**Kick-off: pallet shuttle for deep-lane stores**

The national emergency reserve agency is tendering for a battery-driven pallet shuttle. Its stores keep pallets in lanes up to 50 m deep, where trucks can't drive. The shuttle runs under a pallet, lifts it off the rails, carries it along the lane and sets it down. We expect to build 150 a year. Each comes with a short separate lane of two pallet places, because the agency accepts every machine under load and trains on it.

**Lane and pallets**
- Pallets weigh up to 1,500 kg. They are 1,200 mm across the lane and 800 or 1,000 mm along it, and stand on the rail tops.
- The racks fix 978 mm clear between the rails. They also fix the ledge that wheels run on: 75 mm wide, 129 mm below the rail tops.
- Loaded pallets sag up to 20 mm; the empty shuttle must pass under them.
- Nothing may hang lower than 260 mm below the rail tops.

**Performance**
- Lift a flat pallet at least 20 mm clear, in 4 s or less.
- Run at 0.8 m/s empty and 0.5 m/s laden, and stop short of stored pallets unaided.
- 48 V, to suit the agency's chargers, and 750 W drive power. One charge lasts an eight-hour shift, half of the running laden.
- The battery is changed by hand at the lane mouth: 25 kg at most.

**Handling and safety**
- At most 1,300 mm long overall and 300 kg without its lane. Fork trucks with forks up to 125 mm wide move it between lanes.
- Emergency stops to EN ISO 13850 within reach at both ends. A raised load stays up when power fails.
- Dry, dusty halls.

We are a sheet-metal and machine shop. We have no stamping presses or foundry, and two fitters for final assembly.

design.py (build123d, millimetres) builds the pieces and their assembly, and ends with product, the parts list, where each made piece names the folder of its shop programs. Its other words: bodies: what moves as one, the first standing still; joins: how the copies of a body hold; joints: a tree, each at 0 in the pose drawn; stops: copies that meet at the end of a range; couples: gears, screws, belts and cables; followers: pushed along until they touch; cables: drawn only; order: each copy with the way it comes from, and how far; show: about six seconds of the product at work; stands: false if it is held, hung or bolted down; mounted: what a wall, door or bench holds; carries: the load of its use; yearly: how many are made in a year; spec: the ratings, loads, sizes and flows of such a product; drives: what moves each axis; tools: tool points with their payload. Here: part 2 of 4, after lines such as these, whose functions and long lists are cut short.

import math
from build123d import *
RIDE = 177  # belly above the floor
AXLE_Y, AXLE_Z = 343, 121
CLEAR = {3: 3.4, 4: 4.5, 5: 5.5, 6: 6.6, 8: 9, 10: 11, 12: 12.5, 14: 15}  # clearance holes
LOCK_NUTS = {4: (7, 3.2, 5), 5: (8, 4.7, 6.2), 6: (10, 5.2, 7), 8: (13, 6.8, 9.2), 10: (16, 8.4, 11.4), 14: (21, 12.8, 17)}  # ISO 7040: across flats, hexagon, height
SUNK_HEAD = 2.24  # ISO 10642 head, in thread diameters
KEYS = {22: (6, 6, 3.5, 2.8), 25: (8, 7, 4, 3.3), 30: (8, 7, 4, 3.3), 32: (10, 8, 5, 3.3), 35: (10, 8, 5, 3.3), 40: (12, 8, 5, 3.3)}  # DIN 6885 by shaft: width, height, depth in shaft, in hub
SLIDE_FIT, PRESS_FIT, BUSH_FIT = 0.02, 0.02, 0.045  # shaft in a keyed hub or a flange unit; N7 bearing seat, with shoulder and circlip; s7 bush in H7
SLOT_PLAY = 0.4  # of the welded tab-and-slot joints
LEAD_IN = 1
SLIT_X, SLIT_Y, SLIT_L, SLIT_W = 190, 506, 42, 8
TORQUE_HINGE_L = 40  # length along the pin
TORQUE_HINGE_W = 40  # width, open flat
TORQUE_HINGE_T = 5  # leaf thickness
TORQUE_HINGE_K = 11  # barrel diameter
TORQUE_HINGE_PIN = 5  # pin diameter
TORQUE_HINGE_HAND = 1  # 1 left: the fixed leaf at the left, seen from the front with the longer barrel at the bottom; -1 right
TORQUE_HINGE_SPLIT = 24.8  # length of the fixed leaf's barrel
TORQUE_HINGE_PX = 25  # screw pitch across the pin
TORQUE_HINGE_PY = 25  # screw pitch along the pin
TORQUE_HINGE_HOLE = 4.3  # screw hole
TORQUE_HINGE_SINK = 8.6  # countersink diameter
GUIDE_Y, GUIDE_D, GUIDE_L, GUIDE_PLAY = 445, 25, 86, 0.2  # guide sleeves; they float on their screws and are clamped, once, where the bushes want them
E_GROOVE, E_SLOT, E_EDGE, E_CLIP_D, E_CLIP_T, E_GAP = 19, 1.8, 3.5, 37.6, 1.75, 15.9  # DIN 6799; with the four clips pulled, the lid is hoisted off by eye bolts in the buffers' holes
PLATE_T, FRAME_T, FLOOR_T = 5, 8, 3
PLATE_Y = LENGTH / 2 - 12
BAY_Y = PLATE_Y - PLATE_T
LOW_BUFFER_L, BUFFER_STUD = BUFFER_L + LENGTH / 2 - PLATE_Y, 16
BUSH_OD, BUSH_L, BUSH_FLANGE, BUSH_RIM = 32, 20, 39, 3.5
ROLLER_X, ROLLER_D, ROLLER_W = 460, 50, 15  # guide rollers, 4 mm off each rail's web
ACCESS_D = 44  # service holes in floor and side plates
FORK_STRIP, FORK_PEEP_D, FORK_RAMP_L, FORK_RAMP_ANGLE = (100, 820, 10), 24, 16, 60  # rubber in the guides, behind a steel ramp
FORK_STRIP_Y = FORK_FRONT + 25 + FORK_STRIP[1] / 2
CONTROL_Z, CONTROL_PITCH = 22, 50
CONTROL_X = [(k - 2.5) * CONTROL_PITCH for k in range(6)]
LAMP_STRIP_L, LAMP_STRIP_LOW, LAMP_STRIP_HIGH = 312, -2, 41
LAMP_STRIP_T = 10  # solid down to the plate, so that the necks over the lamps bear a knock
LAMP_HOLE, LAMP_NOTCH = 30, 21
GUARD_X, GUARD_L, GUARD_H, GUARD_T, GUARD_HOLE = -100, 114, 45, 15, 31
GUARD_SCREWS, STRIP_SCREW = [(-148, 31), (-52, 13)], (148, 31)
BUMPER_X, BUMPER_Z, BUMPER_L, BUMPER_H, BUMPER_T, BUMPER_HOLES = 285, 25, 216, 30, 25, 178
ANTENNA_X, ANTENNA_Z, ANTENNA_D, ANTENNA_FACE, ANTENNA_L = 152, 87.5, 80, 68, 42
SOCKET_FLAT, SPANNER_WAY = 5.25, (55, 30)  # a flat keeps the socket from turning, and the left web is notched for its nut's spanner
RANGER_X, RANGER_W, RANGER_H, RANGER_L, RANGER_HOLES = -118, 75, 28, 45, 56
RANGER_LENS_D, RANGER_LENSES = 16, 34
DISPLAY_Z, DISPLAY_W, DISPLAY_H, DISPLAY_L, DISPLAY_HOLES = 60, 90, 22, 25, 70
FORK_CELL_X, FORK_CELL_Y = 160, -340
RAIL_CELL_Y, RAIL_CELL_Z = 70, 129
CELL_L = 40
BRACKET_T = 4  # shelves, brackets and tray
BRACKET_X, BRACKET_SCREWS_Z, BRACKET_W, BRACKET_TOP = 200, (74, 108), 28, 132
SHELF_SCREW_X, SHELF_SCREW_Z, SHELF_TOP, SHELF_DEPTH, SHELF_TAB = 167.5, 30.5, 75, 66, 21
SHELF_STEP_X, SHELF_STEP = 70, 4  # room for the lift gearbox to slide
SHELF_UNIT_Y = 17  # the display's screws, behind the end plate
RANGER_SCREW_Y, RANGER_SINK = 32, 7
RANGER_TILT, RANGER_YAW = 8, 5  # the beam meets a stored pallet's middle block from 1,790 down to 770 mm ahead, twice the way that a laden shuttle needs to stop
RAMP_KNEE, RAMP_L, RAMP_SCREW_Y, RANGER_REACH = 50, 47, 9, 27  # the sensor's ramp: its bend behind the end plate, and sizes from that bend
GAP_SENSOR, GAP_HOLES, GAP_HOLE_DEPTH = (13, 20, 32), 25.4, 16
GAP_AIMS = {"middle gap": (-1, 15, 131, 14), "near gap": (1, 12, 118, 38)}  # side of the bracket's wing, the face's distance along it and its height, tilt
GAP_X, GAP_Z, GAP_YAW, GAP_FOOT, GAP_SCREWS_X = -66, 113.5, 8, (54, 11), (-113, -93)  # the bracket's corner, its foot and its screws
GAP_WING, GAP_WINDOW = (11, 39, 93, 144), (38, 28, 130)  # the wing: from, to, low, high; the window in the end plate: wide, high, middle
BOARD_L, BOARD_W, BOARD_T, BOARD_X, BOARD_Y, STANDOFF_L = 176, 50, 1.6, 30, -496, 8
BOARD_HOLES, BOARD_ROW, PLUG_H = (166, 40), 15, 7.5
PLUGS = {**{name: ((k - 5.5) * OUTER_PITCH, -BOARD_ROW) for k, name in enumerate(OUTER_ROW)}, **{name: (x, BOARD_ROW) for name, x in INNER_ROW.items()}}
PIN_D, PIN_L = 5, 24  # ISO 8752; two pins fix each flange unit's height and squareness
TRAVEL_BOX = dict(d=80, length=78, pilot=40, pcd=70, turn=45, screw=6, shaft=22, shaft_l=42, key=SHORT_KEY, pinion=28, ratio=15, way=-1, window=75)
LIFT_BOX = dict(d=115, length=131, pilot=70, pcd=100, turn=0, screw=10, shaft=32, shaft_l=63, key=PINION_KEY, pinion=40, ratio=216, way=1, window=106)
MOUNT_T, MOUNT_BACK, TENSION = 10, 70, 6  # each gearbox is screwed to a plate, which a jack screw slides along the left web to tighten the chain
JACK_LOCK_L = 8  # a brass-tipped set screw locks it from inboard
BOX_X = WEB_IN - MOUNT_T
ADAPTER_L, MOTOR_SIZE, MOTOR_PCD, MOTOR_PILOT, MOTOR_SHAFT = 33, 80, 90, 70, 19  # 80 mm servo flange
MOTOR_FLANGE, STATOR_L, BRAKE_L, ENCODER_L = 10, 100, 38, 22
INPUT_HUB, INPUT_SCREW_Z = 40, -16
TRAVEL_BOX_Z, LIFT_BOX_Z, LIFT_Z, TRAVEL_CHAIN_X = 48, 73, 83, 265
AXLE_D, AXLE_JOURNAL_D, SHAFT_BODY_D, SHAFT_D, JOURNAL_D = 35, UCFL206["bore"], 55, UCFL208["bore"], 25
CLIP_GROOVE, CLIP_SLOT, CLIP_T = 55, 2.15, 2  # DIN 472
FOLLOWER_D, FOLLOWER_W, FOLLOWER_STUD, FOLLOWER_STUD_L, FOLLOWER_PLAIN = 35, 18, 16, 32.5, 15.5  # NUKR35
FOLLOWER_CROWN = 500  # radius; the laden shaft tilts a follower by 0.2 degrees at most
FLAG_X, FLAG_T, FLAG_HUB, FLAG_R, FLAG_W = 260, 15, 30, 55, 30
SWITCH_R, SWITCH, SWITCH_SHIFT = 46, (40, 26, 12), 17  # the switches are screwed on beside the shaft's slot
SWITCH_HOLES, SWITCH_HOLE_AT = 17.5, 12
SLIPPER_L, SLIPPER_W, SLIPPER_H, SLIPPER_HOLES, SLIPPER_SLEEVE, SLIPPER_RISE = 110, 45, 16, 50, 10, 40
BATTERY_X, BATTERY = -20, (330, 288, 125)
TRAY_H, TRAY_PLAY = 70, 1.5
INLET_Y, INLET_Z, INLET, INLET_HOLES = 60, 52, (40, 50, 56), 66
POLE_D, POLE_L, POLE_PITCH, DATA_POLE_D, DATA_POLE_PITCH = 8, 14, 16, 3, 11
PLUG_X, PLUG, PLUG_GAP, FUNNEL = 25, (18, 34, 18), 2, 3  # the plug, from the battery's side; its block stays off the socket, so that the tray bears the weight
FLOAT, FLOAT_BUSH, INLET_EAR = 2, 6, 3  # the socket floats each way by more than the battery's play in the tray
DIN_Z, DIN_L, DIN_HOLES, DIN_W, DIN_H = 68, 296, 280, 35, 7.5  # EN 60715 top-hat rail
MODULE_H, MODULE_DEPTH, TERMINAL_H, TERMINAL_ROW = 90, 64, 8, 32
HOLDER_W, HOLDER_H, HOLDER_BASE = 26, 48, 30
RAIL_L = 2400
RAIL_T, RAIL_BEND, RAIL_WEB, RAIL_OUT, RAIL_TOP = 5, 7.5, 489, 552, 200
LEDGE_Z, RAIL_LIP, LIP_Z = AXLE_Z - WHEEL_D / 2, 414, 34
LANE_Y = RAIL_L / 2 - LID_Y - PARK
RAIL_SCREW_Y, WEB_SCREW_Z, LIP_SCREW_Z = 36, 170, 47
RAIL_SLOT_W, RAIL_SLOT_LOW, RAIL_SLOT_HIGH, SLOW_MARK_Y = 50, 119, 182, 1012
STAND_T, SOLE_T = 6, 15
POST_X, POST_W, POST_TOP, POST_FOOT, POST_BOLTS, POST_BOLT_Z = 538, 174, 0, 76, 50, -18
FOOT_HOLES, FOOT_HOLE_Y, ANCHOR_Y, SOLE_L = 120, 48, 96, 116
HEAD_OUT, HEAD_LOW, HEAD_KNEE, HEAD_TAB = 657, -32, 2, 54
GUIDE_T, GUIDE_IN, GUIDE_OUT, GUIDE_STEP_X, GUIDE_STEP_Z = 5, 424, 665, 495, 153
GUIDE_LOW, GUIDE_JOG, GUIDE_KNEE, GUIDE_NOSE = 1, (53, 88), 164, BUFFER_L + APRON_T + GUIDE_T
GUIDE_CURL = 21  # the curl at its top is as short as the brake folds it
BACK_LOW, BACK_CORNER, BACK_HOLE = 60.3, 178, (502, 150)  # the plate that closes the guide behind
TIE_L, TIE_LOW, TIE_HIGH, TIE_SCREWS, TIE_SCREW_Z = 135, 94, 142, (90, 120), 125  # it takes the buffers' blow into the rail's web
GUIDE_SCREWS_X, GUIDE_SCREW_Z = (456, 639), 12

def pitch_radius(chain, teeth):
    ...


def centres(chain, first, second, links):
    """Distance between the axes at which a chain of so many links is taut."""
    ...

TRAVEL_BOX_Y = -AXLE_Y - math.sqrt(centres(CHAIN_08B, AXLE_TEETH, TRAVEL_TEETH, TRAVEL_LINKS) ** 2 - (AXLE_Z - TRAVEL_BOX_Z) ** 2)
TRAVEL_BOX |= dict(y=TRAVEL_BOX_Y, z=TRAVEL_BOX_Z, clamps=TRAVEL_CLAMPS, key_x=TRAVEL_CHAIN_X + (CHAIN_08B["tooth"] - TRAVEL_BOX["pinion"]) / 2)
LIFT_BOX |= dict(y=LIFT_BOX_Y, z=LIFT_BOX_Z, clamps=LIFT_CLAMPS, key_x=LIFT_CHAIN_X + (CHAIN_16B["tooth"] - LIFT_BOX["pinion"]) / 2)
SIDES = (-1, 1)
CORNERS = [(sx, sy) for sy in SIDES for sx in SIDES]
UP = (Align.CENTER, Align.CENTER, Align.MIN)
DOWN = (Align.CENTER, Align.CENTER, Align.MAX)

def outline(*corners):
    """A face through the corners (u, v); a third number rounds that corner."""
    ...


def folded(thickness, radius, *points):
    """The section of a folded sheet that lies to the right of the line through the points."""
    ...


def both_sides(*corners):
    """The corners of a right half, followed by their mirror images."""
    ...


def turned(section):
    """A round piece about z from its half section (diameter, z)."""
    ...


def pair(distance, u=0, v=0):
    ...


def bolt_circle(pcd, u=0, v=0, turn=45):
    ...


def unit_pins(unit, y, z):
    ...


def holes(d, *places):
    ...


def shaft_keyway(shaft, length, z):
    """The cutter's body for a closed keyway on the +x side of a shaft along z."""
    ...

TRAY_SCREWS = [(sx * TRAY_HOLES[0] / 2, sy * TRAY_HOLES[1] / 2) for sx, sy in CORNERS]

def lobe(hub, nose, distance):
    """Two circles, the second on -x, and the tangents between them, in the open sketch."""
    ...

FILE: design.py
def box_screws(box):
    return bolt_circle(box["pcd"], turn=box["turn"])


def gearbox_plate(box, *corners):
    """The gearbox stands on its top, the web lies against its underside, and it slides along x."""
    with BuildPart() as plate:
        with BuildSketch():
            add(outline(*corners))
            holes(box["pilot"] + SLOT_PLAY, (0, 0))
            with Locations(*[(along - TENSION / 2, box["way"] * above) for along, above in box["clamps"]]):
                SlotCenterToCenter(TENSION, CLEAR[8], mode=Mode.SUBTRACT)
        extrude(amount=MOUNT_T)
        with Locations(*[Location((x, y, 0), (180, 0, 0)) for x, y in box_screws(box)]):
            CounterSinkHole(CLEAR[box["screw"]] / 2, SUNK_HEAD * box["screw"] / 2, MOUNT_T, counter_sink_angle=90)
    return plate.part


def make_travel_gearbox_plate():
    return gearbox_plate(TRAVEL_BOX, (-MOUNT_BACK, -43, 6), (64, -43, 6), (64, 43, 6), (-MOUNT_BACK, 43, 6))


def make_lift_gearbox_plate():
    return gearbox_plate(LIFT_BOX, (-MOUNT_BACK, -67, 6), (65, -67, 6), (65, 15, 20), (42, 45, 10), (42, 76, 6), (-MOUNT_BACK, 76, 6))


def make_switch_flag():
    """Its set screw stands in the shaft's spare keyway, which clocks it to the cranks."""
    with BuildPart() as flag:
        with BuildSketch():
            lobe(FLAG_HUB, FLAG_W / 2, FLAG_R - FLAG_W / 2)
            holes(SHAFT_D + 0.4, (0, 0))
        extrude(amount=FLAG_T)
        with Locations(Location((0, 0, FLAG_T / 2), (0, 90, 0))):
            Cylinder(4, FLAG_R, align=UP, mode=Mode.SUBTRACT)  # M8
    return flag.part


def make_chain_slipper():
    """Carries the lower run of the long chain, which is the slack one both lifting and lowering."""
    with BuildPart() as slipper:
        with BuildSketch(Plane.YZ):
            add(outline(*both_sides((SLIPPER_L / 2 + SLIPPER_H / 2, -SLIPPER_H / 2), (SLIPPER_L / 2 - SLIPPER_H / 2, SLIPPER_H / 2))))
            holes(SLIPPER_SLEEVE + 0.2, *pair(SLIPPER_HOLES))
        extrude(amount=SLIPPER_W)
    return slipper.part


# ================================================================ on the end plates
def make_bumper():
    with BuildPart() as bumper:
        Box(BUMPER_L, BUMPER_H, BUMPER_T, align=UP)
        with Locations(*[(x, y, BUMPER_T) for x, y in pair(BUMPER_HOLES)]):
            CounterSinkHole(CLEAR[8] / 2, SUNK_HEAD * 8 / 2, counter_sink_angle=90)
    return bumper.part


def make_lamp_strip():
    with BuildPart() as strip:
        with BuildSketch():
            notches = [p for x in CONTROL_X for p in ((x - LAMP_NOTCH / 2, LAMP_STRIP_LOW, 5), (x - LAMP_NOTCH / 2, CONTROL_Z), (x + LAMP_NOTCH / 2, CONTROL_Z), (x + LAMP_NOTCH / 2, LAMP_STRIP_LOW, 5))]
            add(outline(*notches, *both_sides((LAMP_STRIP_L / 2, LAMP_STRIP_LOW, 6), (LAMP_STRIP_L / 2, LAMP_STRIP_HIGH, 6))))
            holes(LAMP_HOLE, *[(x, CONTROL_Z) for x in CONTROL_X])
            holes(CLEAR[4], *GUARD_SCREWS, STRIP_SCREW)
        extrude(amount=LAMP_STRIP_T)
    return strip.part


GUARD_R = 8
GUARD_HOLES = [(x - GUARD_X, 0) for x in CONTROL_X[:2]]
GUARD_SCREW_HOLES = [(x - GUARD_X, z - CONTROL_Z) for x, z in GUARD_SCREWS]


def make_selector_guard():
    with BuildPart() as guard:
        with BuildSketch():
            RectangleRounded(GUARD_L, GUARD_H, GUARD_R)
            holes(GUARD_HOLE, *GUARD_HOLES)
            holes(CLEAR[4], *GUARD_SCREW_HOLES)
        extrude(amount=GUARD_T)
    return guard.part


BOARD_POSTS = [(sx * BOARD_HOLES[0] / 2, sy * BOARD_HOLES[1] / 2) for sx, sy in CORNERS] + [(PLUGS["trunk"][0] + 2, 0)]


def make_sensor_shelf():
    """Hangs behind an end plate by two tabs; its origin lies on that plate, level with its top."""
    drop, side, front = SHELF_SCREW_Z - SHELF_TOP, SHELF_SCREW_X + SHELF_TAB / 2, 3 * BRACKET_T
    with BuildPart() as shelf:
        with BuildSketch():
            add(outline((side, front), (side, SHELF_DEPTH - SHELF_STEP, 6), (SHELF_STEP_X, SHELF_DEPTH - SHELF_STEP), (SHELF_STEP_X - 2 * SHELF_STEP, SHELF_DEPTH), (-side, SHELF_DEPTH, 6), (-side, front)))
            with Locations((RANGER_X, 0)):  # the distance sensor's ramp rises through this notch
                RectangleRounded(RANGER_W + 8, 2 * (RAMP_KNEE + 2), 2, mode=Mode.SUBTRACT)
            holes(CLEAR[4], *pair(RANGER_HOLES, RANGER_X, RAMP_KNEE + RAMP_SCREW_Y))
            holes(CLEAR[4], *pair(DISPLAY_HOLES, v=SHELF_UNIT_Y))
            holes(3, *[(BOARD_X + x, BOARD_Y + BAY_Y + y) for x, y in BOARD_POSTS])  # M3
        extrude(amount=-BRACKET_T)
        with BuildSketch(*[Plane.YZ.offset(s * SHELF_SCREW_X) for s in SIDES]):
            add(folded(BRACKET_T, BRACKET_T, (0, drop - 10), (0, 0), (front, 0)))
        extrude(amount=SHELF_TAB / 2, both=True)
        with BuildSketch(Plane.XZ):
            with Locations(*pair(2 * SHELF_SCREW_X, v=drop)):
                Circle(2)  # M4
        extrude(amount=-BRACKET_T, mode=Mode.SUBTRACT)
    return shelf.part


ON_RAMP = Rot(-RANGER_TILT, 0, 0) * Pos(0, -RANGER_REACH) * Rot(0, 0, RANGER_YAW) * Pos(0, -RANGER_L / 2)  # the distance sensor's place
RANGER_SCREWS = [ON_RAMP * Pos(x, y) for x, y in pair(RANGER_HOLES, v=RANGER_SCREW_Y)]


def make_sensor_ramp():
    """Screwed under the shelf, it aims the distance sensor up at the next pallet; its origin is the middle of its bend."""
    tilt = math.radians(RANGER_TILT)
    with BuildPart() as ramp:
        with BuildSketch(Plane.YZ):
            add(folded(BRACKET_T, BRACKET_T, (-RAMP_L * math.cos(tilt), RAMP_L * math.sin(tilt)), (0, 0), (SHELF_DEPTH - RAMP_KNEE, 0)))
        extrude(amount=RANGER_W / 2, both=True)
        with Locations(*RANGER_SCREWS, *[Pos(x, y) for x, y in pair(RANGER_HOLES, v=RAMP_SCREW_Y)]):
            Hole(2, BRACKET_T)  # M4
    return ramp.part


WING = Rot(0, 0, GAP_YAW) * Pos(-BRACKET_T / 2, 0, -GAP_Z)  # the middle plane of the bracket's wing, with heights from the belly
ON_WING = [WING * Pos(side * (BRACKET_T + GAP_SENSOR[0]) / 2, along, z) * Rot(-tilt, 0, 0) for side, along, z, tilt in GAP_AIMS.values()]  # the gap sensors' faces
GAP_SENSOR_SCREWS = [place * Location((side * GAP_SENSOR[0] / 2, GAP_HOLE_DEPTH, s * GAP_HOLES / 2), (0, side * 90, 0)) for place, (side, *_) in zip(ON_WING, GAP_AIMS.values()) for s in SIDES]


def make_gap_sensor_bracket():
    """A foot on the end plate, and a wing that is turned toward the lane's middle and has a gap sensor on each side; its origin is their corner."""
    start, end, low, high = GAP_WING
    with BuildPart() as bracket:
        with BuildSketch():
            add(folded(BRACKET_T, BRACKET_T, tuple(Vector(0, end).rotate(Axis.Z, GAP_YAW)), (0, 0), (-GAP_FOOT[0], 0)))
        extrude(amount=GAP_FOOT[1] / 2, both=True)
        with BuildSketch(Plane(WING * Plane.YZ.location)):
            add(outline((start, low, 4), (end, low, 4), (end, high, 4), (start, high, 4)))
        extrude(amount=BRACKET_T / 2, both=True)
        with Locations(*GAP_SENSOR_SCREWS):
            Cylinder(1.5, GAP_SENSOR[0] + 2 * BRACKET_T, align=DOWN, mode=Mode.SUBTRACT)  # M3
        with BuildSketch(Plane.XZ):
            with Locations(*[(x - GAP_X, 0) for x in GAP_SCREWS_X]):
                Circle(2)  # M4
        extrude(amount=-BRACKET_T, mode=Mode.SUBTRACT)
    return bracket.part

def make_photocell_bracket():
    reach = BAY_Y - SLIT_Y
    with BuildPart() as bracket:
        with BuildSketch(Plane.YZ):
            add(folded(BRACKET_T, BRACKET_T, (0, BRACKET_SCREWS_Z[0] - 9 - BRACKET_TOP), (0, 0), (reach + 13, 0)))
        extrude(amount=BRACKET_W / 2, both=True)
        with Locations((0, reach)):
            Hole(CLEAR[12] / 2, BRACKET_T)
        with BuildSketch(Plane.XZ):
            with Locations(*[(0, z - BRACKET_TOP) for z in BRACKET_SCREWS_Z]):
                Circle(2)  # M4
        extrude(amount=-BRACKET_T, mode=Mode.SUBTRACT)
    return bracket.part


def make_junction_board():
    with BuildPart() as board:
        with BuildSketch():
            Rectangle(BOARD_L, BOARD_W)
            holes(3.2, *BOARD_POSTS)
        extrude(amount=BOARD_T)
    return board.part


TRAY_X, TRAY_Y = [size / 2 + TRAY_PLAY + BRACKET_T for size in BATTERY[:2]]


def make_battery_tray():
    """Four walls folded up from a floor, which takes the screws from below."""
    corner = 2 * BRACKET_T + 2  # open corners
    inlet_z = INLET_Z - FLOOR_T
    with BuildPart() as tray:
        with BuildSketch(Plane.XZ):
            add(folded(BRACKET_T, BRACKET_T, (TRAY_X, TRAY_H), (TRAY_X, 0), (-TRAY_X, 0), (-TRAY_X, TRAY_H)))
        extrude(amount=TRAY_Y - corner, both=True)
        with BuildSketch(Plane.YZ):
            add(folded(BRACKET_T, BRACKET_T, (TRAY_Y, TRAY_H), (TRAY_Y, 0), (-TRAY_Y, 0), (-TRAY_Y, TRAY_H)))
        extrude(amount=TRAY_X - corner, both=True)
        with Locations(*TRAY_SCREWS):
            Cylinder(2.5, BRACKET_T, align=UP, mode=Mode.SUBTRACT)  # M5
        with BuildSketch(Plane.YZ.offset(TRAY_X)):
            with Locations(*pair(INLET_HOLES, INLET_Y, inlet_z)):
                Circle(2)  # M4
        extrude(amount=-BRACKET_T, mode=Mode.SUBTRACT)
    return tray.part


def make_fork_strip():
    with BuildPart() as strip:
        with BuildSketch():
            RectangleRounded(*FORK_STRIP[:2], 3)
            holes(FORK_PEEP_D, (0, FORK_CELL_Y - FORK_STRIP_Y))
        extrude(amount=-FORK_STRIP[2])
    return strip.part


# ================================================================ lane; most of its pieces stand about the plane of the rail's web, with heights from the belly
WEB_XY, WEB_XZ, WEB_YZ = [Plane((-RAIL_WEB, 0, 0), plane.x_dir, plane.z_dir) for plane in (Plane.XY, Plane.XZ, Plane.YZ)]


def make_rail(marks=()):
    """As it lies on the left; the right rail is turned end for end."""
    half = RAIL_L / 2
    with BuildPart() as rail:
        with BuildSketch(Plane.XZ):
            add(folded(RAIL_T, RAIL_BEND, (RAIL_WEB - RAIL_OUT, RAIL_TOP), (0, RAIL_TOP), (0, LEDGE_Z), (RAIL_WEB - RAIL_LIP, LEDGE_Z), (RAIL_WEB - RAIL_LIP, LIP_Z)))
        extrude(amount=half, both=True)
        with BuildSketch(Plane.YZ):
            for y in marks:
                with Locations((y - LANE_Y, (RAIL_SLOT_LOW + RAIL_SLOT_HIGH) / 2)):
                    SlotOverall(RAIL_SLOT_HIGH - RAIL_SLOT_LOW, RAIL_SLOT_W, rotation=90)
            for y, z in [(RAIL_SCREW_Y, WEB_SCREW_Z), (RAIL_SCREW_Y, LIP_SCREW_Z), (half - FOOT_HOLES / 2, WEB_SCREW_Z), *[(y, TIE_SCREW_Z) for y in TIE_SCREWS]]:
                with Locations(*pair(2 * (half - y), v=z)):
                    Circle(CLEAR[8] / 2)
        extrude(amount=RAIL_WEB, both=True, mode=Mode.SUBTRACT)
    return rail.part


def make_slotted_rail():
    """The left rail."""
    return make_rail([RAIL_CELL_Y, SLOW_MARK_Y, RAIL_CELL_Y + 2 * LANE_Y])  # the far slot comes so near only in this short lane


def make_right_rail_head():
    """Carries a rail's end under its ledge, with a tab behind the web and one behind the lip."""
    web, lip, ledge, bend = RAIL_WEB + RAIL_T, RAIL_LIP + RAIL_T, LEDGE_Z - RAIL_T, 2 * STAND_T + 2
    tabs = ((web, WEB_SCREW_Z, 34), (lip, LIP_SCREW_Z, 22))
    with BuildPart() as head:
        with BuildSketch(WEB_XZ):
            add(outline((POST_X - 52, HEAD_LOW, 10), (POST_X + 66, HEAD_LOW, 10), (HEAD_OUT, HEAD_KNEE, 10), (HEAD_OUT, RAIL_TOP - 8, 6), (web + bend + 4, RAIL_TOP - 8, 3),
                        (web + bend + 4, ledge, 6), (lip + bend + 4, ledge, 3), (lip + bend + 4, LIP_Z - 7, 3), (lip + 2, LIP_Z - 7, 3), (lip + 2, HEAD_KNEE, 10)))
            holes(CLEAR[10], *pair(POST_BOLTS, POST_X, POST_BOLT_Z))
            holes(CLEAR[10], *[(x, GUIDE_SCREW_Z) for x in GUIDE_SCREWS_X])
        extrude(amount=-STAND_T)
        for x, z, high in tabs:
            with BuildSketch(WEB_XY.offset(z)):
                add(folded(STAND_T, STAND_T + 2, (x + bend + 4, 0), (x, 0), (x, HEAD_TAB)))
            extrude(amount=high / 2, both=True)
            with BuildSketch(WEB_YZ.offset(x)):
                with Locations((RAIL_SCREW_Y, z)):
                    Circle(CLEAR[8] / 2)
            extrude(amount=STAND_T, mode=Mode.SUBTRACT)
    return head.part


def make_left_rail_head():
    return mirror(make_right_rail_head(), Plane.YZ)


def make_right_entry_guide():
    """The end stop: the buffers meet the back of its nose."""
    nose, back = -GUIDE_NOSE, -GUIDE_T
    with BuildPart() as guide:
        with BuildSketch(Plane.YZ.offset(GUIDE_IN - RAIL_WEB)):
            add(folded(GUIDE_T, GUIDE_T, (back, GUIDE_LOW), (back, GUIDE_JOG[0]), (nose, GUIDE_JOG[1]), (nose, GUIDE_KNEE), (-GUIDE_CURL, RAIL_TOP), (0, RAIL_TOP)))
        extrude(amount=GUIDE_OUT - GUIDE_IN)
        with BuildSketch(WEB_XZ):
            add(outline((GUIDE_IN + 9, GUIDE_STEP_Z), (GUIDE_IN, GUIDE_STEP_Z - 11), (GUIDE_IN, GUIDE_JOG[0] - 10), (GUIDE_IN + 19, GUIDE_LOW, 8), (GUIDE_OUT - 8, GUIDE_LOW, 10), (GUIDE_OUT, GUIDE_JOG[0] - 10),
                        (GUIDE_OUT, RAIL_TOP), (GUIDE_STEP_X, RAIL_TOP), (GUIDE_STEP_X, GUIDE_STEP_Z)))
            holes(CLEAR[10], *[(x, GUIDE_SCREW_Z) for x in GUIDE_SCREWS_X])
        extrude(amount=-nose, both=True, mode=Mode.INTERSECT)
    return guide.part


def make_left_entry_guide():
    return mirror(make_right_entry_guide(), Plane.YZ)


def make_guide_back():
    """Welded into an entry guide, under its curl and on its jog."""
    tie, top = RAIL_WEB + RAIL_T + STAND_T, RAIL_TOP - GUIDE_T
    with BuildPart() as back:
        with BuildSketch(WEB_XZ):
            add(outline((tie, BACK_LOW), (GUIDE_OUT, BACK_LOW), (GUIDE_OUT, top), (GUIDE_STEP_X + 12, top), (GUIDE_STEP_X, BACK_CORNER), (GUIDE_STEP_X, TIE_HIGH + SLOT_PLAY / 2), (tie, TIE_HIGH + SLOT_PLAY / 2)))
            holes(GUIDE_T, BACK_HOLE)
        extrude(amount=GUIDE_T / 2, both=True)
    return back.part


def make_guide_tie():
    """Welded behind an entry guide's nose, and screwed to the rail's web."""
    with BuildPart() as tie:
        with BuildSketch(Plane.YZ):
            add(outline((GUIDE_T - GUIDE_NOSE, TIE_LOW), (TIE_L / 3, TIE_LOW, 20), (TIE_L, 2 * TIE_SCREW_Z - TIE_HIGH, 6), (TIE_L, TIE_HIGH, 6), (GUIDE_T - GUIDE_NOSE, TIE_HIGH)))
            holes(CLEAR[8], *[(y, TIE_SCREW_Z) for y in TIE_SCREWS])
        extrude(amount=STAND_T / 2, both=True)
    return tie.part


def make_post(width, top, places, d):
    """An upright with a folded foot, about the foot of its face."""
    with BuildPart() as post:
        with BuildSketch(Plane.YZ):
            add(folded(STAND_T, STAND_T + 2, (POST_FOOT, 0), (0, 0), (0, top + RIDE - SOLE_T)))
        extrude(amount=width / 2, both=True)
        with Locations(*[(x, y, STAND_T) for x, y in pair(FOOT_HOLES, v=FOOT_HOLE_Y)]):
            Hole(CLEAR[10] / 2, STAND_T)
        with BuildSketch(Plane.XZ):
            with Locations(*[(x, z + RIDE - SOLE_T) for x, z in places]):
                Circle(d / 2)
        extrude(amount=-STAND_T, mode=Mode.SUBTRACT)
    return post.part


def make_end_post():
    return make_post(POST_W, POST_TOP, pair(POST_BOLTS, v=POST_BOLT_Z), CLEAR[10])


def make_middle_post():
    """A channel open toward the lane: its flanges stand on the sole plate and carry the rail's ledge."""
    bend, half = 2 * STAND_T + 2, POST_W / 2
    reach, ledge, relief = RAIL_WEB + STAND_T - RAIL_LIP - RAIL_BEND, LEDGE_Z - RAIL_T + RIDE - SOLE_T, bend + STAND_T
    upright = make_post(POST_W - 2 * bend, WEB_SCREW_Z + 16, pair(FOOT_HOLES, v=WEB_SCREW_Z), CLEAR[8])
    with BuildPart() as post:
        add(upright)
        with BuildSketch(Plane.XY.offset(relief)):
            add(folded(STAND_T, STAND_T + 2, (half, reach), (half, 0), (-half, 0), (-half, reach)))
        extrude(amount=ledge - relief)
        with Locations(*pair(POST_W - STAND_T, v=relief)):
            Box(STAND_T, reach - relief, relief, align=(Align.CENTER, Align.MIN, Align.MIN))
    return post.part


def make_sole_plate():
    with BuildPart() as sole:
        with BuildSketch():
            RectangleRounded(POST_W, SOLE_L, 3, align=(Align.CENTER, Align.MIN))
            holes(10, *pair(FOOT_HOLES, v=FOOT_HOLE_Y))  # M10
            holes(15, *pair(FOOT_HOLES, v=ANCHOR_Y))  # for M12 floor anchors, on which the gauge is set; they belong to the building
        extrude(amount=SOLE_T)
    return sole.part


# ================================================================ bought: fasteners
def with_socket(body, across, top, depth):
    with BuildPart() as screw:
        add(body)
        with BuildSketch(Plane.XY.offset(top)):
            RegularPolygon(across / 2, 6, major_radius=False)
        extrude(amount=-depth, mode=Mode.SUBTRACT)
    return screw.part


def shank(d, length):
    return [(0, -length), (d - 1, -length), (d, 0.5 - length)]


def make_button_screw(d, length):
    head, high, key = {3: (5.7, 1.65, 2), 4: (7.6, 2.2, 2.5), 5: (9.5, 2.75, 3), 8: (14, 4.4, 5), 10: (17.5, 5.5, 6)}[d]
    return with_socket(turned(shank(d, length) + [(d, 0), (head, 0), (head, 0.15 * high), (0.72 * head, 0.85 * high, high), (0.42 * head, high), (0, high)]), key, high, 0.6 * high)


def make_cap_screw(d, length):
    head, key = {3: (5.5, 2.5), 4: (7, 3), 5: (8.5, 4), 6: (10, 5), 10: (16, 8)}[d]
    return with_socket(turned(shank(d, length) + [(d, 0), (head, 0), (head, 0.9 * d), (0.9 * head, d), (0, d)]), key, d, 0.55 * d)


def make_sunk_screw(d, length):
    head = SUNK_HEAD * d
    return with_socket(turned(shank(d, length) + [(d, (d - head) / 2), (head, 0), (0, 0)]), {4: 2.5, 6: 4, 8: 5, 10: 6}[d], 0, 0.38 * d)


def make_set_screw(d, length):
    return with_socket(turned(shank(d, length) + [(d, 0), (0, 0)]), d / 2, 0, 0.39 * length)


def make_jack_lock_screw():  # screw and brass tip are drawn as one
    return with_socket(turned([(0, -JACK_LOCK_L), (2.4, -JACK_LOCK_L), (2.4, 1.2 - JACK_LOCK_L), (4, 1.2 - JACK_LOCK_L), (5, 1.7 - JACK_LOCK_L), (5, 0), (0, 0)]), 2.5, 0, 3)


def hexagon(across, high, bore=0):
    with BuildPart() as prism:
        with BuildSketch():
            RegularPolygon(across / 2, 6, major_radius=False)
            if bore:
                holes(bore, (0, 0))
        extrude(amount=high)
    return prism.part


def make_bolt(d, length):
    head, stem = hexagon(*{8: (13, 5.3), 10: (16, 6.4), 14: (21, 8.8)}[d]), turned(shank(d, length) + [(d, 0), (0, 0)])
    with BuildPart() as bolt:
        add([head, stem])
    return bolt.part


def make_lock_nut(d):
    across, flats, high = LOCK_NUTS[d]
    body, collar = hexagon(across, flats, d), turned([(d, flats), (0.94 * across, flats), (0.8 * across, high), (d, high)])
    with BuildPart() as nut:
        add([body, collar])
    return nut.part


def make_ring(bore, outside, high):
    """Washers, spacers, ring nuts and the rings of bearings."""
    return turned([(bore, 0), (outside, 0), (outside, high), (bore, high)])


def make_standoff():
    post = hexagon(5.5, STANDOFF_L)
    with BuildPart() as standoff:
        add(post)
        Cylinder(1.5, 6, align=DOWN)
        with Locations((0, 0, STANDOFF_L)):
            Hole(1.5, 6)
    return standoff.part


def make_key(shaft, length, square_end=False):
    """Lies along x, its base on z = 0; a square end is toward +x."""
    width, high, depth, _ = KEYS[shaft]
    with BuildPart() as key:
        with BuildSketch():
            SlotOverall(length, width)
            if square_end:
                Rectangle(length / 2, width, align=(Align.MIN, Align.CENTER))
        extrude(amount=high)
    return key.part


def make_circlip():
    with BuildPart() as clip:
        with BuildSketch():
            Circle(CLIP_GROOVE / 2)
            holes(CLIP_GROOVE - 7.6, (0, -0.9))
            Rectangle(7.6, CLIP_GROOVE, align=(Align.CENTER, Align.MAX), mode=Mode.SUBTRACT)
        extrude(amount=CLIP_T)
    return clip.part


def make_e_clip():
    """Three lugs on a slender bow, open toward -x."""
    with BuildPart() as clip:
        with BuildSketch():
            Circle(E_CLIP_D / 2)
            holes(0.8 * E_CLIP_D, (0, 0))
            with PolarLocations(E_CLIP_D / 3, 3, start_angle=0):
                Rectangle(E_CLIP_D / 4, E_CLIP_D / 5)
            holes(E_GROOVE, (0, 0))
            add(outline((0, E_GAP / 2), (-E_GAP / 2, E_GAP / 2), (-E_CLIP_D / 2, E_CLIP_D / 3), (-E_CLIP_D / 2, -E_CLIP_D / 3), (-E_GAP / 2, -E_GAP / 2), (0, -E_GAP / 2)), mode=Mode.SUBTRACT)
        extrude(amount=E_CLIP_T)
    return clip.part


def make_spring_pin():
    """From z = 0 down, its slot toward -y."""
    tube = turned([(PIN_D - 2, -PIN_L), (PIN_D - 1, -PIN_L), (PIN_D, 1 - PIN_L), (PIN_D, -1), (PIN_D - 1, 0), (PIN_D - 2, 0)])
    with BuildPart() as pin:
        add(tube)
        Box(0.6, PIN_D, PIN_L, align=(Align.CENTER, Align.MAX, Align.MAX), mode=Mode.SUBTRACT)
    return pin.part


def make_grommet(hole):
    """For an 8 mm plate, about that plate's middle."""
    bore, rim, half = hole - 6, 1.14 * hole, FRAME_T / 2
    return turned([(bore, -half - 2), (rim, -half - 2), (rim, -half), (hole, -half), (hole, half), (rim, half), (rim, half + 2), (bore, half + 2)])


def make_cable_holder():
    """An eye for cables along y, on an adhesive pad."""
    with BuildPart() as holder:
        with BuildSketch(Plane.XZ):
            RectangleRounded(HOLDER_W + 4, HOLDER_H + 4, 8, align=(Align.CENTER, Align.MIN))
            with Locations((0, 2)):
                RectangleRounded(HOLDER_W, HOLDER_H, 6, align=(Align.CENTER, Align.MIN), mode=Mode.SUBTRACT)
        extrude(amount=4, both=True)
        Box(HOLDER_BASE, HOLDER_BASE, 2, align=UP)
    return holder.part


def make_blind_plug(wall):
    """Shuts a service hole, about the outer face of its plate."""
    rim, room = ACCESS_D + 5, ACCESS_D - 6
    return turned([(0, 2), (rim, 2, 1), (rim, 0), (ACCESS_D, 0), (ACCESS_D, -wall), (rim, -wall), (ACCESS_D - 2, -wall - 3), (room, -wall - 3), (room, 0), (0, 0)])


# ================================================================ bought: bearings, chains, drives
def make_flange_housing(unit):
    """With the insert's outer ring; its back on z = 0, its bolts on y."""
    with BuildPart() as housing:
        with BuildSketch():
            for turn in (0, 180):
                with Locations(Rot(0, 0, turn)):
                    cos = (unit["wide"] - unit["long"] + unit["bolts"]) / unit["bolts"]
                    hub, ear, sin = unit["wide"] / 2, (unit["long"] - unit["bolts"]) / 2, math.sqrt(1 - cos ** 2)
                    add(outline(*both_sides((hub * sin, hub * cos), (ear * sin, unit["bolts"] / 2 + ear * cos))))
            Circle(hub)
            with Locations((0, -unit["bolts"] / 2), (0, unit["bolts"] / 2)):
                Circle(ear)
                Circle(8, mode=Mode.SUBTRACT)
            holes(PIN_D, *[(z, y) for y, z in unit_pins(unit, 0, 0)])  # drilled at the fitting
        extrude(amount=unit["flange"])
        with Locations((0, 0, unit["flange"])):
            Cone(hub - 2, 0.92 * hub, unit["hub"] - unit["flange"], align=UP)
        with Locations(Pos(0, 0, unit["middle"] + 3) * Rot(0, 0, 40) * Rot(0, 90, 0)):
            Cylinder(3, hub + 7, align=UP)  # grease nipple
        Cylinder(unit["rim"] / 2 + 0.05, unit["hub"], align=UP, mode=Mode.SUBTRACT)
        Cylinder(0.77 * hub, unit["middle"] - 10, align=UP, mode=Mode.SUBTRACT)
        with Locations((0, 0, unit["middle"] + 10)):
            Cylinder(0.77 * hub, 10, align=UP, mode=Mode.SUBTRACT)
    return housing.part


def grub_height(unit):
    return unit["middle"] - unit["short"] + unit["ring"] - unit["grub_at"]


def make_flange_ring(unit):  # one of its two grub screws is drawn
    with BuildPart() as ring:
        with Locations((0, 0, unit["middle"] - unit["short"])):
            Cylinder(unit["rim"] / 2, unit["ring"], align=UP)
            Cylinder(unit["bore"] / 2, unit["ring"], align=UP, mode=Mode.SUBTRACT)
        with Locations(Location((0, 0, grub_height(unit)), (0, 90, 0))):
            Cylinder(unit["grub"] / 2, unit["rim"], align=UP, mode=Mode.SUBTRACT)
    return ring.part


def make_sprocket(chain, teeth, bore, hub, length=None, keys=1):
    """Teeth about z = 0, the hub toward +z; keyway, set screw and a tooth gap on +x."""
    radius, seat, width = pitch_radius(chain, teeth), chain["roller"] / 2 + 0.2, chain["tooth"]
    tip, root, top = radius + 0.21 * chain["pitch"], radius - 0.3 * chain["pitch"], (length or chain["length"]) - width / 2
    narrow = width / 2 - 0.13 * chain["pitch"]
    blank = turned([(0, -width / 2), (2 * root, -width / 2), (2 * tip, -narrow), (2 * tip, narrow), (2 * root, width / 2), (hub, width / 2), (hub, top), (0, top)])
    flank = math.radians(38)
    foot, rise = (radius - seat * math.sin(flank), seat * math.cos(flank)), 0.62 * chain["pitch"]
    head = (foot[0] + rise * math.cos(flank), foot[1] + rise * math.sin(flank))
    with BuildPart() as sprocket:
        add(blank)
        with BuildSketch(Plane.XY.offset(-width / 2)):
            with PolarLocations(0, teeth):
                add(outline((radius - seat / math.sin(flank), 0, seat), head, (head[0], -head[1])))
        extrude(amount=width, mode=Mode.SUBTRACT)
        Cylinder(bore / 2, 3 * top, mode=Mode.SUBTRACT)
        with PolarLocations(0, keys):
            Box(bore / 2 + KEYS[bore][3], KEYS[bore][0], 3 * top, align=(Align.MIN, Align.CENTER, Align.CENTER), mode=Mode.SUBTRACT)
        with Locations(Location((0, 0, chain["length"] / 2), (0, 90, 0))):
            Cylinder(3, hub, align=UP, mode=Mode.SUBTRACT)  # M6
    return sprocket.part


def chain_run(chain, first, second, links, gap):
    """The pins round sprockets at the origin and on +x, for a tooth gap of the first at that angle, and the angle of a gap of the second."""
    distance, (r1, r2) = centres(chain, first, second, links), [pitch_radius(chain, n) for n in (first, second)]
    lean = math.degrees(math.asin((r1 - r2) / distance))
    wrap2, wrap1 = second * (0.5 - lean / 180), first * (0.5 + lean / 180)
    run = (links - wrap1 - wrap2) / 2
    on = lambda x, r, angle: Vector(x + r * math.cos(math.radians(angle)), r * math.sin(math.radians(angle)))
    pins, phase = [], round((90 - lean - gap) * first / 360, 6) % 1
    for s in (k + phase for k in range(links)):
        if s < run:
            pins.append(on(0, r1, 90 - lean) * (1 - s / run) + on(distance, r2, 90 - lean) * (s / run))
        elif s < run + wrap2:
            pins.append(on(distance, r2, 90 - lean - (s - run) * 360 / second))
        elif s < 2 * run + wrap2:
            share = (s - run - wrap2) / run
            pins.append(on(distance, r2, lean - 90) * (1 - share) + on(0, r1, lean - 90) * share)
        else:
            pins.append(on(0, r1, 90 - lean - (s - links) * 360 / first))
    return pins, 90 - lean - (phase - run) % 1 * 360 / second


def make_chain(chain, pins):
    with BuildPart() as loop:
        with BuildSketch(Plane.XY.offset(chain["inside"] / 2), Plane.XY.offset(-chain["over"] / 2)):
            with Locations(*pins):
                Circle(chain["plate"] / 2)
            with Locations(*[Location((a + b) / 2, (0, 0, math.degrees(math.atan2(b.Y - a.Y, b.X - a.X)))) for a, b in zip(pins, pins[1:] + pins[:1])]):
                Rectangle(0.8 * chain["pitch"], 0.75 * chain["plate"])
        extrude(amount=(chain["over"] - chain["inside"]) / 2)
        with Locations(*pins):
            Cylinder(chain["roller"] / 2, chain["inside"])
    return loop.part


def make_gearbox(box):
    """Ring gear, output bearings and motor adapter; the mounting face on z = 0."""
    d, length = box["d"], box["length"]
    blank = turned([(box["shaft"] + 0.1, -3), (box["pilot"], -3), (box["pilot"], 0), (d - 2, 0), (d, 1), (d, length - 1), (d - 2, length),
                    (34, length), (34, length - 6), (d - 16, length - 6), (d - 16, 25), (box["shaft"] + 0.1, 25)])
    with BuildPart() as case:
        add(blank)
        with BuildSketch(Plane.XY.offset(length)):
            RectangleRounded(MOTOR_SIZE, MOTOR_SIZE, 6)
            holes(34, (0, 0))
        extrude(amount=ADAPTER_L)
        with Locations((0, 0, length + ADAPTER_L)):
            Cylinder(MOTOR_PILOT / 2 + 0.02, 4, align=DOWN, mode=Mode.SUBTRACT)
            Cylinder(INPUT_HUB / 2 + 2, ADAPTER_L - 6, align=DOWN, mode=Mode.SUBTRACT)
            with Locations(radial(INPUT_SCREW_Z, 0)):
                Cylinder(4, MOTOR_SIZE, align=UP, mode=Mode.SUBTRACT)  # way to the hub's set screw
            with Locations(*bolt_circle(MOTOR_PCD)):
                Cylinder(3, 14, align=DOWN, mode=Mode.SUBTRACT)
        with Locations(*box_screws(box)):
            Cylinder(box["screw"] / 2, 18, align=UP, mode=Mode.SUBTRACT)
    return case.part


def box_key_z(box):
    return BOX_X - box["key_x"]


def make_gearbox_output(box):
    """Output shaft and planet carriers."""
    shaft, end, carrier = box["shaft"] - SLIDE_FIT, box["length"] - 20, box["d"] - 20
    blank = turned([(0, -box["shaft_l"]), (shaft - 2, -box["shaft_l"]), (shaft, 1 - box["shaft_l"]), (shaft, 25.1), (carrier, 25.1), (carrier, end), (14.4, end), (14.4, end - 12), (0, end - 12)])
    cutter = shaft_keyway(box["shaft"], box["key"], box_key_z(box))
    with BuildPart() as output:
        add(blank)
        add(cutter, mode=Mode.SUBTRACT)
    return output.part


def make_gearbox_input():
    """Sun pinion and the keyed hub for the motor's shaft, about the adapter's face."""
    blank = turned([(0, -ADAPTER_L - 31.8), (14, -ADAPTER_L - 31.8), (14, -ADAPTER_L - 5), (33.9, -ADAPTER_L - 5), (33.9, -26), (INPUT_HUB, -26), (INPUT_HUB, -6), (MOTOR_SHAFT, -6), (MOTOR_SHAFT, -32), (0, -32)])
    with BuildPart() as hub:
        add(blank)
        with Locations((0, 0, -32)):
            Box(12.3, 6, 26, align=(Align.MIN, Align.CENTER, Align.MIN), mode=Mode.SUBTRACT)
        with Locations(radial(INPUT_SCREW_Z, 0)):
            Cylinder(3, INPUT_HUB, align=UP, mode=Mode.SUBTRACT)  # M6
    return hub.part


def make_motor_stator():
    """The flange on z = 0, the power socket on +x."""
    barrel = MOTOR_SIZE - 2
    blank = turned([(MOTOR_SHAFT + 0.1, -3), (MOTOR_PILOT, -3), (MOTOR_PILOT, 0), (barrel, 0), (barrel, STATOR_L), (MOTOR_SHAFT + 0.1, STATOR_L),
                    (MOTOR_SHAFT + 0.1, STATOR_L - 10), (44, STATOR_L - 10), (44, 16), (MOTOR_SHAFT + 0.1, 16)])
    with BuildPart() as stator:
        add(blank)
        with BuildSketch():
            RectangleRounded(MOTOR_SIZE, MOTOR_SIZE, 6)
            holes(MOTOR_PILOT, (0, 0))
            holes(CLEAR[6], *bolt_circle(MOTOR_PCD))
        extrude(amount=MOTOR_FLANGE)
        with Locations((MOTOR_SIZE / 2 + 7, 0, STATOR_L - 10)):
            Box(20, 22, 30, align=DOWN)
    return stator.part


def make_motor_rotor():
    """Shaft with its key, magnets, and the encoder's disc at its tail."""
    tail = STATOR_L + BRAKE_L
    blank = turned([(0, -30), (MOTOR_SHAFT - 2, -30), (MOTOR_SHAFT, -29), (MOTOR_SHAFT, 16.1), (42, 16.1), (42, STATOR_L - 10.1), (MOTOR_SHAFT, STATOR_L - 10.1), (MOTOR_SHAFT, STATOR_L),
                    (14, STATOR_L), (14, tail + 8), (36, tail + 8), (36, tail + 10), (0, tail + 10)])
    with BuildPart() as rotor:
        add(blank)
        with Locations((0, 0, -28)):
            Box(12, 6, 22, align=(Align.MIN, Align.CENTER, Align.MIN))
    return rotor.part


def make_brake_body():
    """Coil, springs and armature, on the motor's rear face."""
    barrel = MOTOR_SIZE - 4
    return turned([(60, 0), (barrel, 0), (barrel, BRAKE_L - 1), (barrel - 2, BRAKE_L), (15, BRAKE_L), (15, 6.2), (60, 6.2)])


def make_encoder():
    return turned([(42, 0), (56, 0), (56, ENCODER_L, 3), (0, ENCODER_L), (0, ENCODER_L - 8), (42, ENCODER_L - 8)])


def make_follower_stud():
    """About the face that bears on the crank."""
    top = FOLLOWER_W + 1.6
    return with_socket(turned(shank(FOLLOWER_STUD, FOLLOWER_STUD_L) + [(FOLLOWER_STUD, 0), (22, 0), (22, top), (0, top)]), 8, top, 6)


def make_follower_roller():
    bore, low, high, edge = 22.1 / 2, 0.8, FOLLOWER_W + 0.8, 0.6
    rim = FOLLOWER_D / 2 - (FOLLOWER_W / 2 - edge) ** 2 / (2 * FOLLOWER_CROWN)
    with BuildPart() as roller:
        with BuildSketch(Plane.XZ):
            with BuildLine():
                ThreePointArc((rim, low + edge), (FOLLOWER_D / 2, (low + high) / 2), (rim, high - edge))
                Polyline((rim, high - edge), (rim - edge, high), (bore, high), (bore, low), (rim - edge, low), (rim, low + edge))
            make_face()
        revolve(axis=Axis.Z)
    return roller.part


def make_guide_roller():
    return turned([(17.1, 0.5), (ROLLER_D, 0.5, 1.5), (ROLLER_D, ROLLER_W - 0.5, 1.5), (17.1, ROLLER_W - 0.5)])


def make_guide_bush():
    outside, low = BUSH_OD + BUSH_FIT, BUSH_RIM - BUSH_L
    return turned([(GUIDE_D + 1.2, low), (outside - 1.2, low), (outside, low + 0.6), (outside, 0), (BUSH_FLANGE, 0), (BUSH_FLANGE, BUSH_RIM), (GUIDE_D, BUSH_RIM), (GUIDE_D, low + 0.6)])


def make_buffer(d, length):
    """Parabolic, with its M8 stud."""
    return turned(shank(8, BUFFER_STUD) + [(8, 0), (d, 0), (d, 3), (0.8 * d, 0.62 * length, d), (0.42 * d, length, d / 5), (0, length)])


def torque_hinge_helper(side, low, high):
    """A leaf whose barrel reaches from low to high along the pin."""
    inner = TORQUE_HINGE_K / 2 + 0.3
    with BuildPart() as leaf:
        with Locations((side * (TORQUE_HINGE_W / 2 + inner) / 2, 0, TORQUE_HINGE_T / 2)):
            Box(TORQUE_HINGE_W / 2 - inner, TORQUE_HINGE_L, TORQUE_HINGE_T)
        fillet(leaf.edges().filter_by(Axis.Z).sort_by(lambda e: side * e.center().X)[-2:], 3)
        chamfer(leaf.faces().sort_by(Axis.Z)[-1].edges().sort_by(lambda e: side * e.center().X)[1:], 0.6)
        with Locations((side * (inner + 0.1) / 2, (low + high) / 2, TORQUE_HINGE_T / 2)):
            Box(inner + 0.1, high - low, TORQUE_HINGE_T)
        with Locations(Location((0, (low + high) / 2, TORQUE_HINGE_K / 2), (90, 0, 0))):
            Cylinder(TORQUE_HINGE_K / 2, high - low)
            Cylinder(TORQUE_HINGE_PIN / 2 + 0.02, high - low, mode=Mode.SUBTRACT)
        with Locations((side * TORQUE_HINGE_PX / 2, -TORQUE_HINGE_PY / 2, TORQUE_HINGE_T), (side * TORQUE_HINGE_PX / 2, TORQUE_HINGE_PY / 2, TORQUE_HINGE_T)):
            CounterSinkHole(TORQUE_HINGE_HOLE / 2, TORQUE_HINGE_SINK / 2, counter_sink_angle=90)
    return leaf.part


def make_torque_hinge_fixed_leaf():
    return torque_hinge_helper(-TORQUE_HINGE_HAND, -TORQUE_HINGE_L / 2, TORQUE_HINGE_SPLIT - TORQUE_HINGE_L / 2)


def make_torque_hinge_moving_leaf():
    return torque_hinge_helper(TORQUE_HINGE_HAND, TORQUE_HINGE_SPLIT - TORQUE_HINGE_L / 2 + 0.2, TORQUE_HINGE_L / 2)


def make_torque_hinge_pin():
    with BuildPart() as pin:
        with Locations(Location((0, 0, TORQUE_HINGE_K / 2), (90, 0, 0))):
            Cylinder(TORQUE_HINGE_PIN / 2, TORQUE_HINGE_L - 1)  # held in the fixed leaf; the moving one rubs on it
    return pin.part


# ================================================================ bought: electrics; panel devices stand on z = 0 and look toward +z
STOP_DEPTH, SELECTOR_DEPTH, LAMP_DEPTH, STUD_L = 47, 45, 42, 18


def make_stop_body():
    return turned([(0, -13), (22, -13), (22, 0), (29.5, 0), (29.5, 11, 1.2), (18.3, 11), (18.3, 5), (0, 5)])


def make_stop_head():
    return turned([(0, 10.2), (18, 10.2), (18, 20), (40, 20, 1.5), (40, 36, 6), (28, 38), (27, 39), (0, 39)])


def make_contacts(depth, blocks):
    """Contact blocks that clip on a barrel's end."""
    with BuildPart() as contacts:
        with Locations((0, 0, -13)):
            Box(29.5, 29.5, 6, align=DOWN)
            with GridLocations(10, 0, blocks, 1):
                Box(9.7, 38, depth - 13, align=DOWN)
        with Locations((0, 0, -depth)):
            with GridLocations(10, 28, blocks, 2):
                Cylinder(3.2, 3, align=UP, mode=Mode.SUBTRACT)  # terminal screws
    return contacts.part


def make_selector_body():
    return turned([(0, -13), (22, -13), (22, 0), (29.5, 0), (29.5, 7.5), (27, 9), (23.3, 9), (23.3, 2), (0, 2)])


def make_selector_handle():
    with BuildPart() as handle:
        with Locations((0, 0, 2.1)):
            Cylinder(11.5, 7.4, align=UP)
        with BuildSketch(Plane.XY.offset(9.5)):
            RectangleRounded(8, 26, 3.5)
        extrude(amount=15.5, taper=3)
        with Locations((0, 6.5, 25)):
            Box(2.4, 12, 1, mode=Mode.SUBTRACT)  # pointer
    return handle.part


def make_lamp_body():
    return turned([(0, -LAMP_DEPTH), (22, -LAMP_DEPTH), (22, 0), (29, 0), (29, 9, 1), (25, 9), (25, 4), (0, 4)])


def make_lamp_lens():
    return turned([(0, 4), (25, 4), (25, 14, 2.5), (0, 14)])


def make_antenna():
    return turned([(0, -STUD_L), (12, -STUD_L), (12, 0), (ANTENNA_D, 0), (ANTENNA_D, 9, 2), (ANTENNA_D - 5, 11, 2), (ANTENNA_FACE, ANTENNA_L, 3), (0, ANTENNA_L)])

def make_service_socket():
    blank = turned([(0, -STUD_L), (12, -STUD_L), (12, 0), (17, 0), (17, 5, 1), (11, 5), (11, 0.5), (9, 0.5), (9, -8), (0, -8)])
    with BuildPart() as socket:
        add(blank)
        with Locations((0, SOCKET_FLAT)):
            Box(12, 2, STUD_L, align=(Align.CENTER, Align.MIN, Align.MAX), mode=Mode.SUBTRACT)
    return socket.part


def make_socket_insert():
    return turned([(0, -8), (9, -8), (9, 0.5), (11, 0.5), (11, 2), (8, 2), (8, 4), (0, 4)])


def make_photocell():
    """M12 barrel with a collar near its nose."""
    return turned([(0, -CELL_L), (12, -CELL_L), (12, 0), (17, 0), (17, 2.5), (12, 2.5), (12, 6), (7, 6), (7, 5.5), (0, 5.5)])


def make_lane_photocell():
    """M12 barrel, threaded up to its nose."""
    return turned([(0, -CELL_L), (12, -CELL_L), (12, 0), (7, 0), (7, -0.5), (0, -0.5)])


def make_ranger():
    """Lies on its ramp and looks toward -y from its origin."""
    with BuildPart() as case:
        with BuildSketch(Plane.XZ):
            RectangleRounded(RANGER_W, RANGER_H, 2.5, align=(Align.CENTER, Align.MIN))
        extrude(amount=-RANGER_L)
        with Locations((0, 0, RANGER_H / 2)):
            Box(RANGER_W - 10, 4, RANGER_H - 5, mode=Mode.SUBTRACT)
        with Locations(*[(x, y, RANGER_H) for x, y in pair(RANGER_HOLES, v=RANGER_SCREW_Y)]):
            CounterBoreHole(CLEAR[4] / 2, 4, RANGER_SINK)
    return case.part


def make_ranger_window():
    """A pane with the lenses of sender and receiver."""
    with BuildPart() as window:
        Box(RANGER_W - 10, 1.5, RANGER_H - 5)
        with BuildSketch(Plane.XZ.offset(0.75)):
            with Locations(*pair(RANGER_LENSES)):
                Circle(RANGER_LENS_D / 2)
        extrude(amount=0.5, taper=45)
    return window.part


def make_gap_sensor():
    """Looks toward -y from the middle of its face."""
    wide, deep, high = GAP_SENSOR
    with BuildPart() as sensor:
        with BuildSketch(Plane.YZ):
            RectangleRounded(deep, high, 1, align=(Align.MIN, Align.CENTER))
            holes(CLEAR[3], *[(GAP_HOLE_DEPTH, s * GAP_HOLES / 2) for s in SIDES])
        extrude(amount=wide / 2, both=True)
        Box(wide - 3, 1, high - 12, mode=Mode.SUBTRACT)  # window
    return sensor.part


def make_display():
    """Ten bars behind the window; it hangs under the shelf."""
    with BuildPart() as display:
        Box(DISPLAY_W + 6, DISPLAY_H + 2, DISPLAY_L, align=DOWN)
        with GridLocations(8.6, 0, 10, 1):
            Box(5.5, DISPLAY_H - 2, 2.5, align=UP)
        with Locations(*[Location((x, DISPLAY_H / 2 + 1, -SHELF_UNIT_Y), (90, 0, 0)) for x, _ in pair(DISPLAY_HOLES)]):
            Cylinder(2, 8, align=UP, mode=Mode.SUBTRACT)
    return display.part


def make_lift_switch():
    with BuildPart() as switch:
        Box(*SWITCH, align=UP)
        with Locations(*[(-SWITCH_HOLE_AT, s * SWITCH_HOLES / 2, SWITCH[2]) for s in SIDES]):
            CounterBoreHole(CLEAR[3] / 2, 3, 4)
    return switch.part


def make_wall_unit(size, spacing, screw, top=None):
    """A cased unit with a fixing ear on each side, and a block of plugs or a cap on its face."""
    with BuildPart() as unit:
        with BuildSketch():
            RectangleRounded(*size[:2], 3)
        extrude(amount=size[2])
        with BuildSketch():
            SlotOverall(spacing + 12, 16)
            holes(CLEAR[screw], *pair(spacing))
        extrude(amount=5)
        if top:
            with Locations((0, 0, size[2])):
                Box(*top, align=UP)
    return unit.part


def make_din_rail():
    with BuildPart() as rail:
        with BuildSketch(Plane.YZ):
            add(folded(1, 0.5, (DIN_W / 2, DIN_H - 1), (13.5, DIN_H - 1), (13.5, 0), (-13.5, 0), (-13.5, DIN_H - 1), (-DIN_W / 2, DIN_H - 1)))
        extrude(amount=DIN_L / 2, both=True)
        with Locations(*[(x, y, 1) for x, y in pair(DIN_HOLES)]):
            Hole(CLEAR[5] / 2, 1)
    return rail.part


def make_module(width):
    """Hooks behind the rail's flanges, and has a row of plug-in terminals above and below."""
    with BuildPart() as module:
        with BuildSketch(Plane.YZ):
            add(outline(*both_sides((DIN_W / 2, DIN_H), (DIN_W / 2, DIN_H - 1), (DIN_W / 2 - 0.5, DIN_H - 1), (DIN_W / 2 + 1.5, 2), (MODULE_H / 2, 2), (MODULE_H / 2, MODULE_DEPTH, 2))))
        extrude(amount=width / 2, both=True)
        with Locations((0, -TERMINAL_ROW, MODULE_DEPTH), (0, TERMINAL_ROW, MODULE_DEPTH)):
            Box(width - 4, 22, TERMINAL_H, align=UP)
    return module.part


POLES = [(POLE_D, 0, s * POLE_PITCH / 2) for s in SIDES] + [(DATA_POLE_D, s * DATA_POLE_PITCH / 2, 0) for s in SIDES]  # diameter, x, y: power, and CAN from the management board


def make_battery():
    """Steel case with two folded handles on its lid, and a plug at its side that points down; its round lower edge leads it into the tray."""
    long, wide, high = BATTERY
    tip = INLET_Z + INLET[2] / 2 - PLUG[2] - FLOOR_T - BRACKET_T
    seat = tip + PLUG[2] + PLUG_GAP
    with BuildPart() as battery:
        with BuildSketch():
            RectangleRounded(long, wide, 10)
        extrude(amount=high)
        fillet(battery.edges().group_by(Axis.Z)[0], 8)
        with BuildSketch(Plane.XY.offset(high)):
            with Locations((0, -60), (0, 60)):
                RectangleRounded(130, 70, 14)
                RectangleRounded(114, 54, 6, mode=Mode.SUBTRACT)
        extrude(amount=8)
        with Locations((long / 2 + INLET[0] / 2, INLET_Y, seat)):
            Box(*INLET[:2], high - seat, align=UP)
        with Locations((long / 2 + PLUG_X, INLET_Y, tip)):
            Box(*PLUG[:2], seat - tip, align=UP)
        chamfer(battery.edges().filter_by_position(Axis.Z, tip - 0.01, tip + 0.01).filter_by_position(Axis.X, long / 2 + 1, long), LEAD_IN)
        for d, x, y in POLES:
            with Locations((long / 2 + PLUG_X + x, INLET_Y + y, tip)):
                Cylinder(d / 2, POLE_L + 1, align=UP, mode=Mode.SUBTRACT)
    return battery.part


def make_battery_socket():
    """Floats beside the tray's wall on two bushes in slotted ears; its mouth is a funnel, open upward."""
    mouth = Plane((0, INLET[2] / 2, PLUG_X - TRAY_PLAY - BRACKET_T - FLOAT), (1, 0, 0), (0, -1, 0))
    with BuildPart() as socket:
        with BuildSketch():
            RectangleRounded(*INLET[1:], 3)
        extrude(amount=INLET[0])
        with BuildSketch():
            SlotOverall(INLET_HOLES + 16, 16)
            with Locations(*pair(INLET_HOLES)):
                SlotCenterToCenter(2 * FLOAT, FLOAT_BUSH + 0.1, mode=Mode.SUBTRACT)
        extrude(amount=INLET_EAR)
        with BuildSketch(mouth):
            Rectangle(PLUG[1] + 0.4 + 2 * FUNNEL, PLUG[0] + 0.4 + 2 * FUNNEL)
        extrude(amount=FUNNEL, taper=45, mode=Mode.SUBTRACT)
        with Locations(mouth):
            Box(PLUG[1] + 0.4, PLUG[0] + 0.4, PLUG[2] + 1, align=UP, mode=Mode.SUBTRACT)
            for d, x, y in POLES:
                with Locations((y, x, PLUG[2] + 1)):
                    Cylinder(d / 2, POLE_L, align=UP, mode=Mode.SUBTRACT)
    return socket.part


FLOAT_BUSH_L = INLET_EAR + 2 * FLOAT + 1


def make_float_bush():
    return turned([(4.3, 0), (FLOAT_BUSH, 0), (FLOAT_BUSH, FLOAT_BUSH_L - 1), (2 * FLOAT_BUSH, FLOAT_BUSH_L - 1), (2 * FLOAT_BUSH, FLOAT_BUSH_L), (4.3, FLOAT_BUSH_L)])


def make_battery_contact(d):
    return turned([(0, -POLE_L), (d, -POLE_L), (d, POLE_L, d / 4), (0, POLE_L)])


# ================================================================ places
def at(x, y, z, axis=(0, 0, 1), x_dir=None):
    """A place on the shuttle: the piece's z along axis."""
    x_dir = x_dir or ((0, 0, 1) if axis[0] else (1, 0, 0))
    return Location(Plane(origin=(x, y, z + RIDE), x_dir=x_dir, z_dir=axis))


def point(x, y, z):
    return [x, y, z + RIDE]


def up(z):
    return Pos(0, 0, z)


def under(depth):
    """A nut's place behind walls of that thickness."""
    return Pos(0, 0, -depth) * Rot(180, 0, 0)


def face(x, z, out=0):
    """On the front plate, looking out."""
    return at(x, -PLATE_Y - out, z, (0, -1, 0))


def behind(x, z):
    """On the back of the front plate, looking in."""
    return at(x, -BAY_Y, z, (0, 1, 0))


def outward(side, x, y, z):
    """Looking to that side, the piece's x upward."""
    return at(side * x, y, z, (side, 0, 0))


def inward(side, x, y, z):
    return at(side * x, y, z, (-side, 0, 0))


def on_wall(side, x, y, z):
    """Looking to that side from x, the piece's x level."""
    return at(x, y, z, (side, 0, 0), (0, side, 0))


def radial(z, distance):
    """A set screw's place on the +x side of a hub."""
    return Location((distance, 0, z), (0, 90, 0))


def keyed(shaft, z):
    """A key's place in a shaft along z."""
    return Location(Plane(origin=(shaft / 2 - KEYS[shaft][2], 0, z), x_dir=(0, 0, 1), z_dir=(1, 0, 0)))


def key_top(shaft):
    return shaft / 2 - KEYS[shaft][2] + KEYS[shaft][1]


def chain_frame(side, x, first, second):
    """A chain's place between two axes (y, z), with z toward the middle, and the angle in it that points up."""
    plane = Plane(origin=(side * x, first[0], first[1] + RIDE), x_dir=(0, second[0] - first[0], second[1] - first[1]), z_dir=(-side, 0, 0))
    return Location(plane), math.degrees(math.atan2(plane.y_dir.Z, plane.x_dir.Z))


ENDS = [Location(), Rot(0, 0, 180)]  # front, rear
LANE_ENDS = [Location(), Pos(0, 2 * LANE_Y, 0) * Rot(0, 0, 180)]


def twice(*places, ends=ENDS):
    return [end * place for end in ends for place in places]


TRAVEL_CHAIN_AT, travel_up = chain_frame(-1, TRAVEL_CHAIN_X, (-AXLE_Y, AXLE_Z), (TRAVEL_BOX_Y, TRAVEL_BOX_Z))
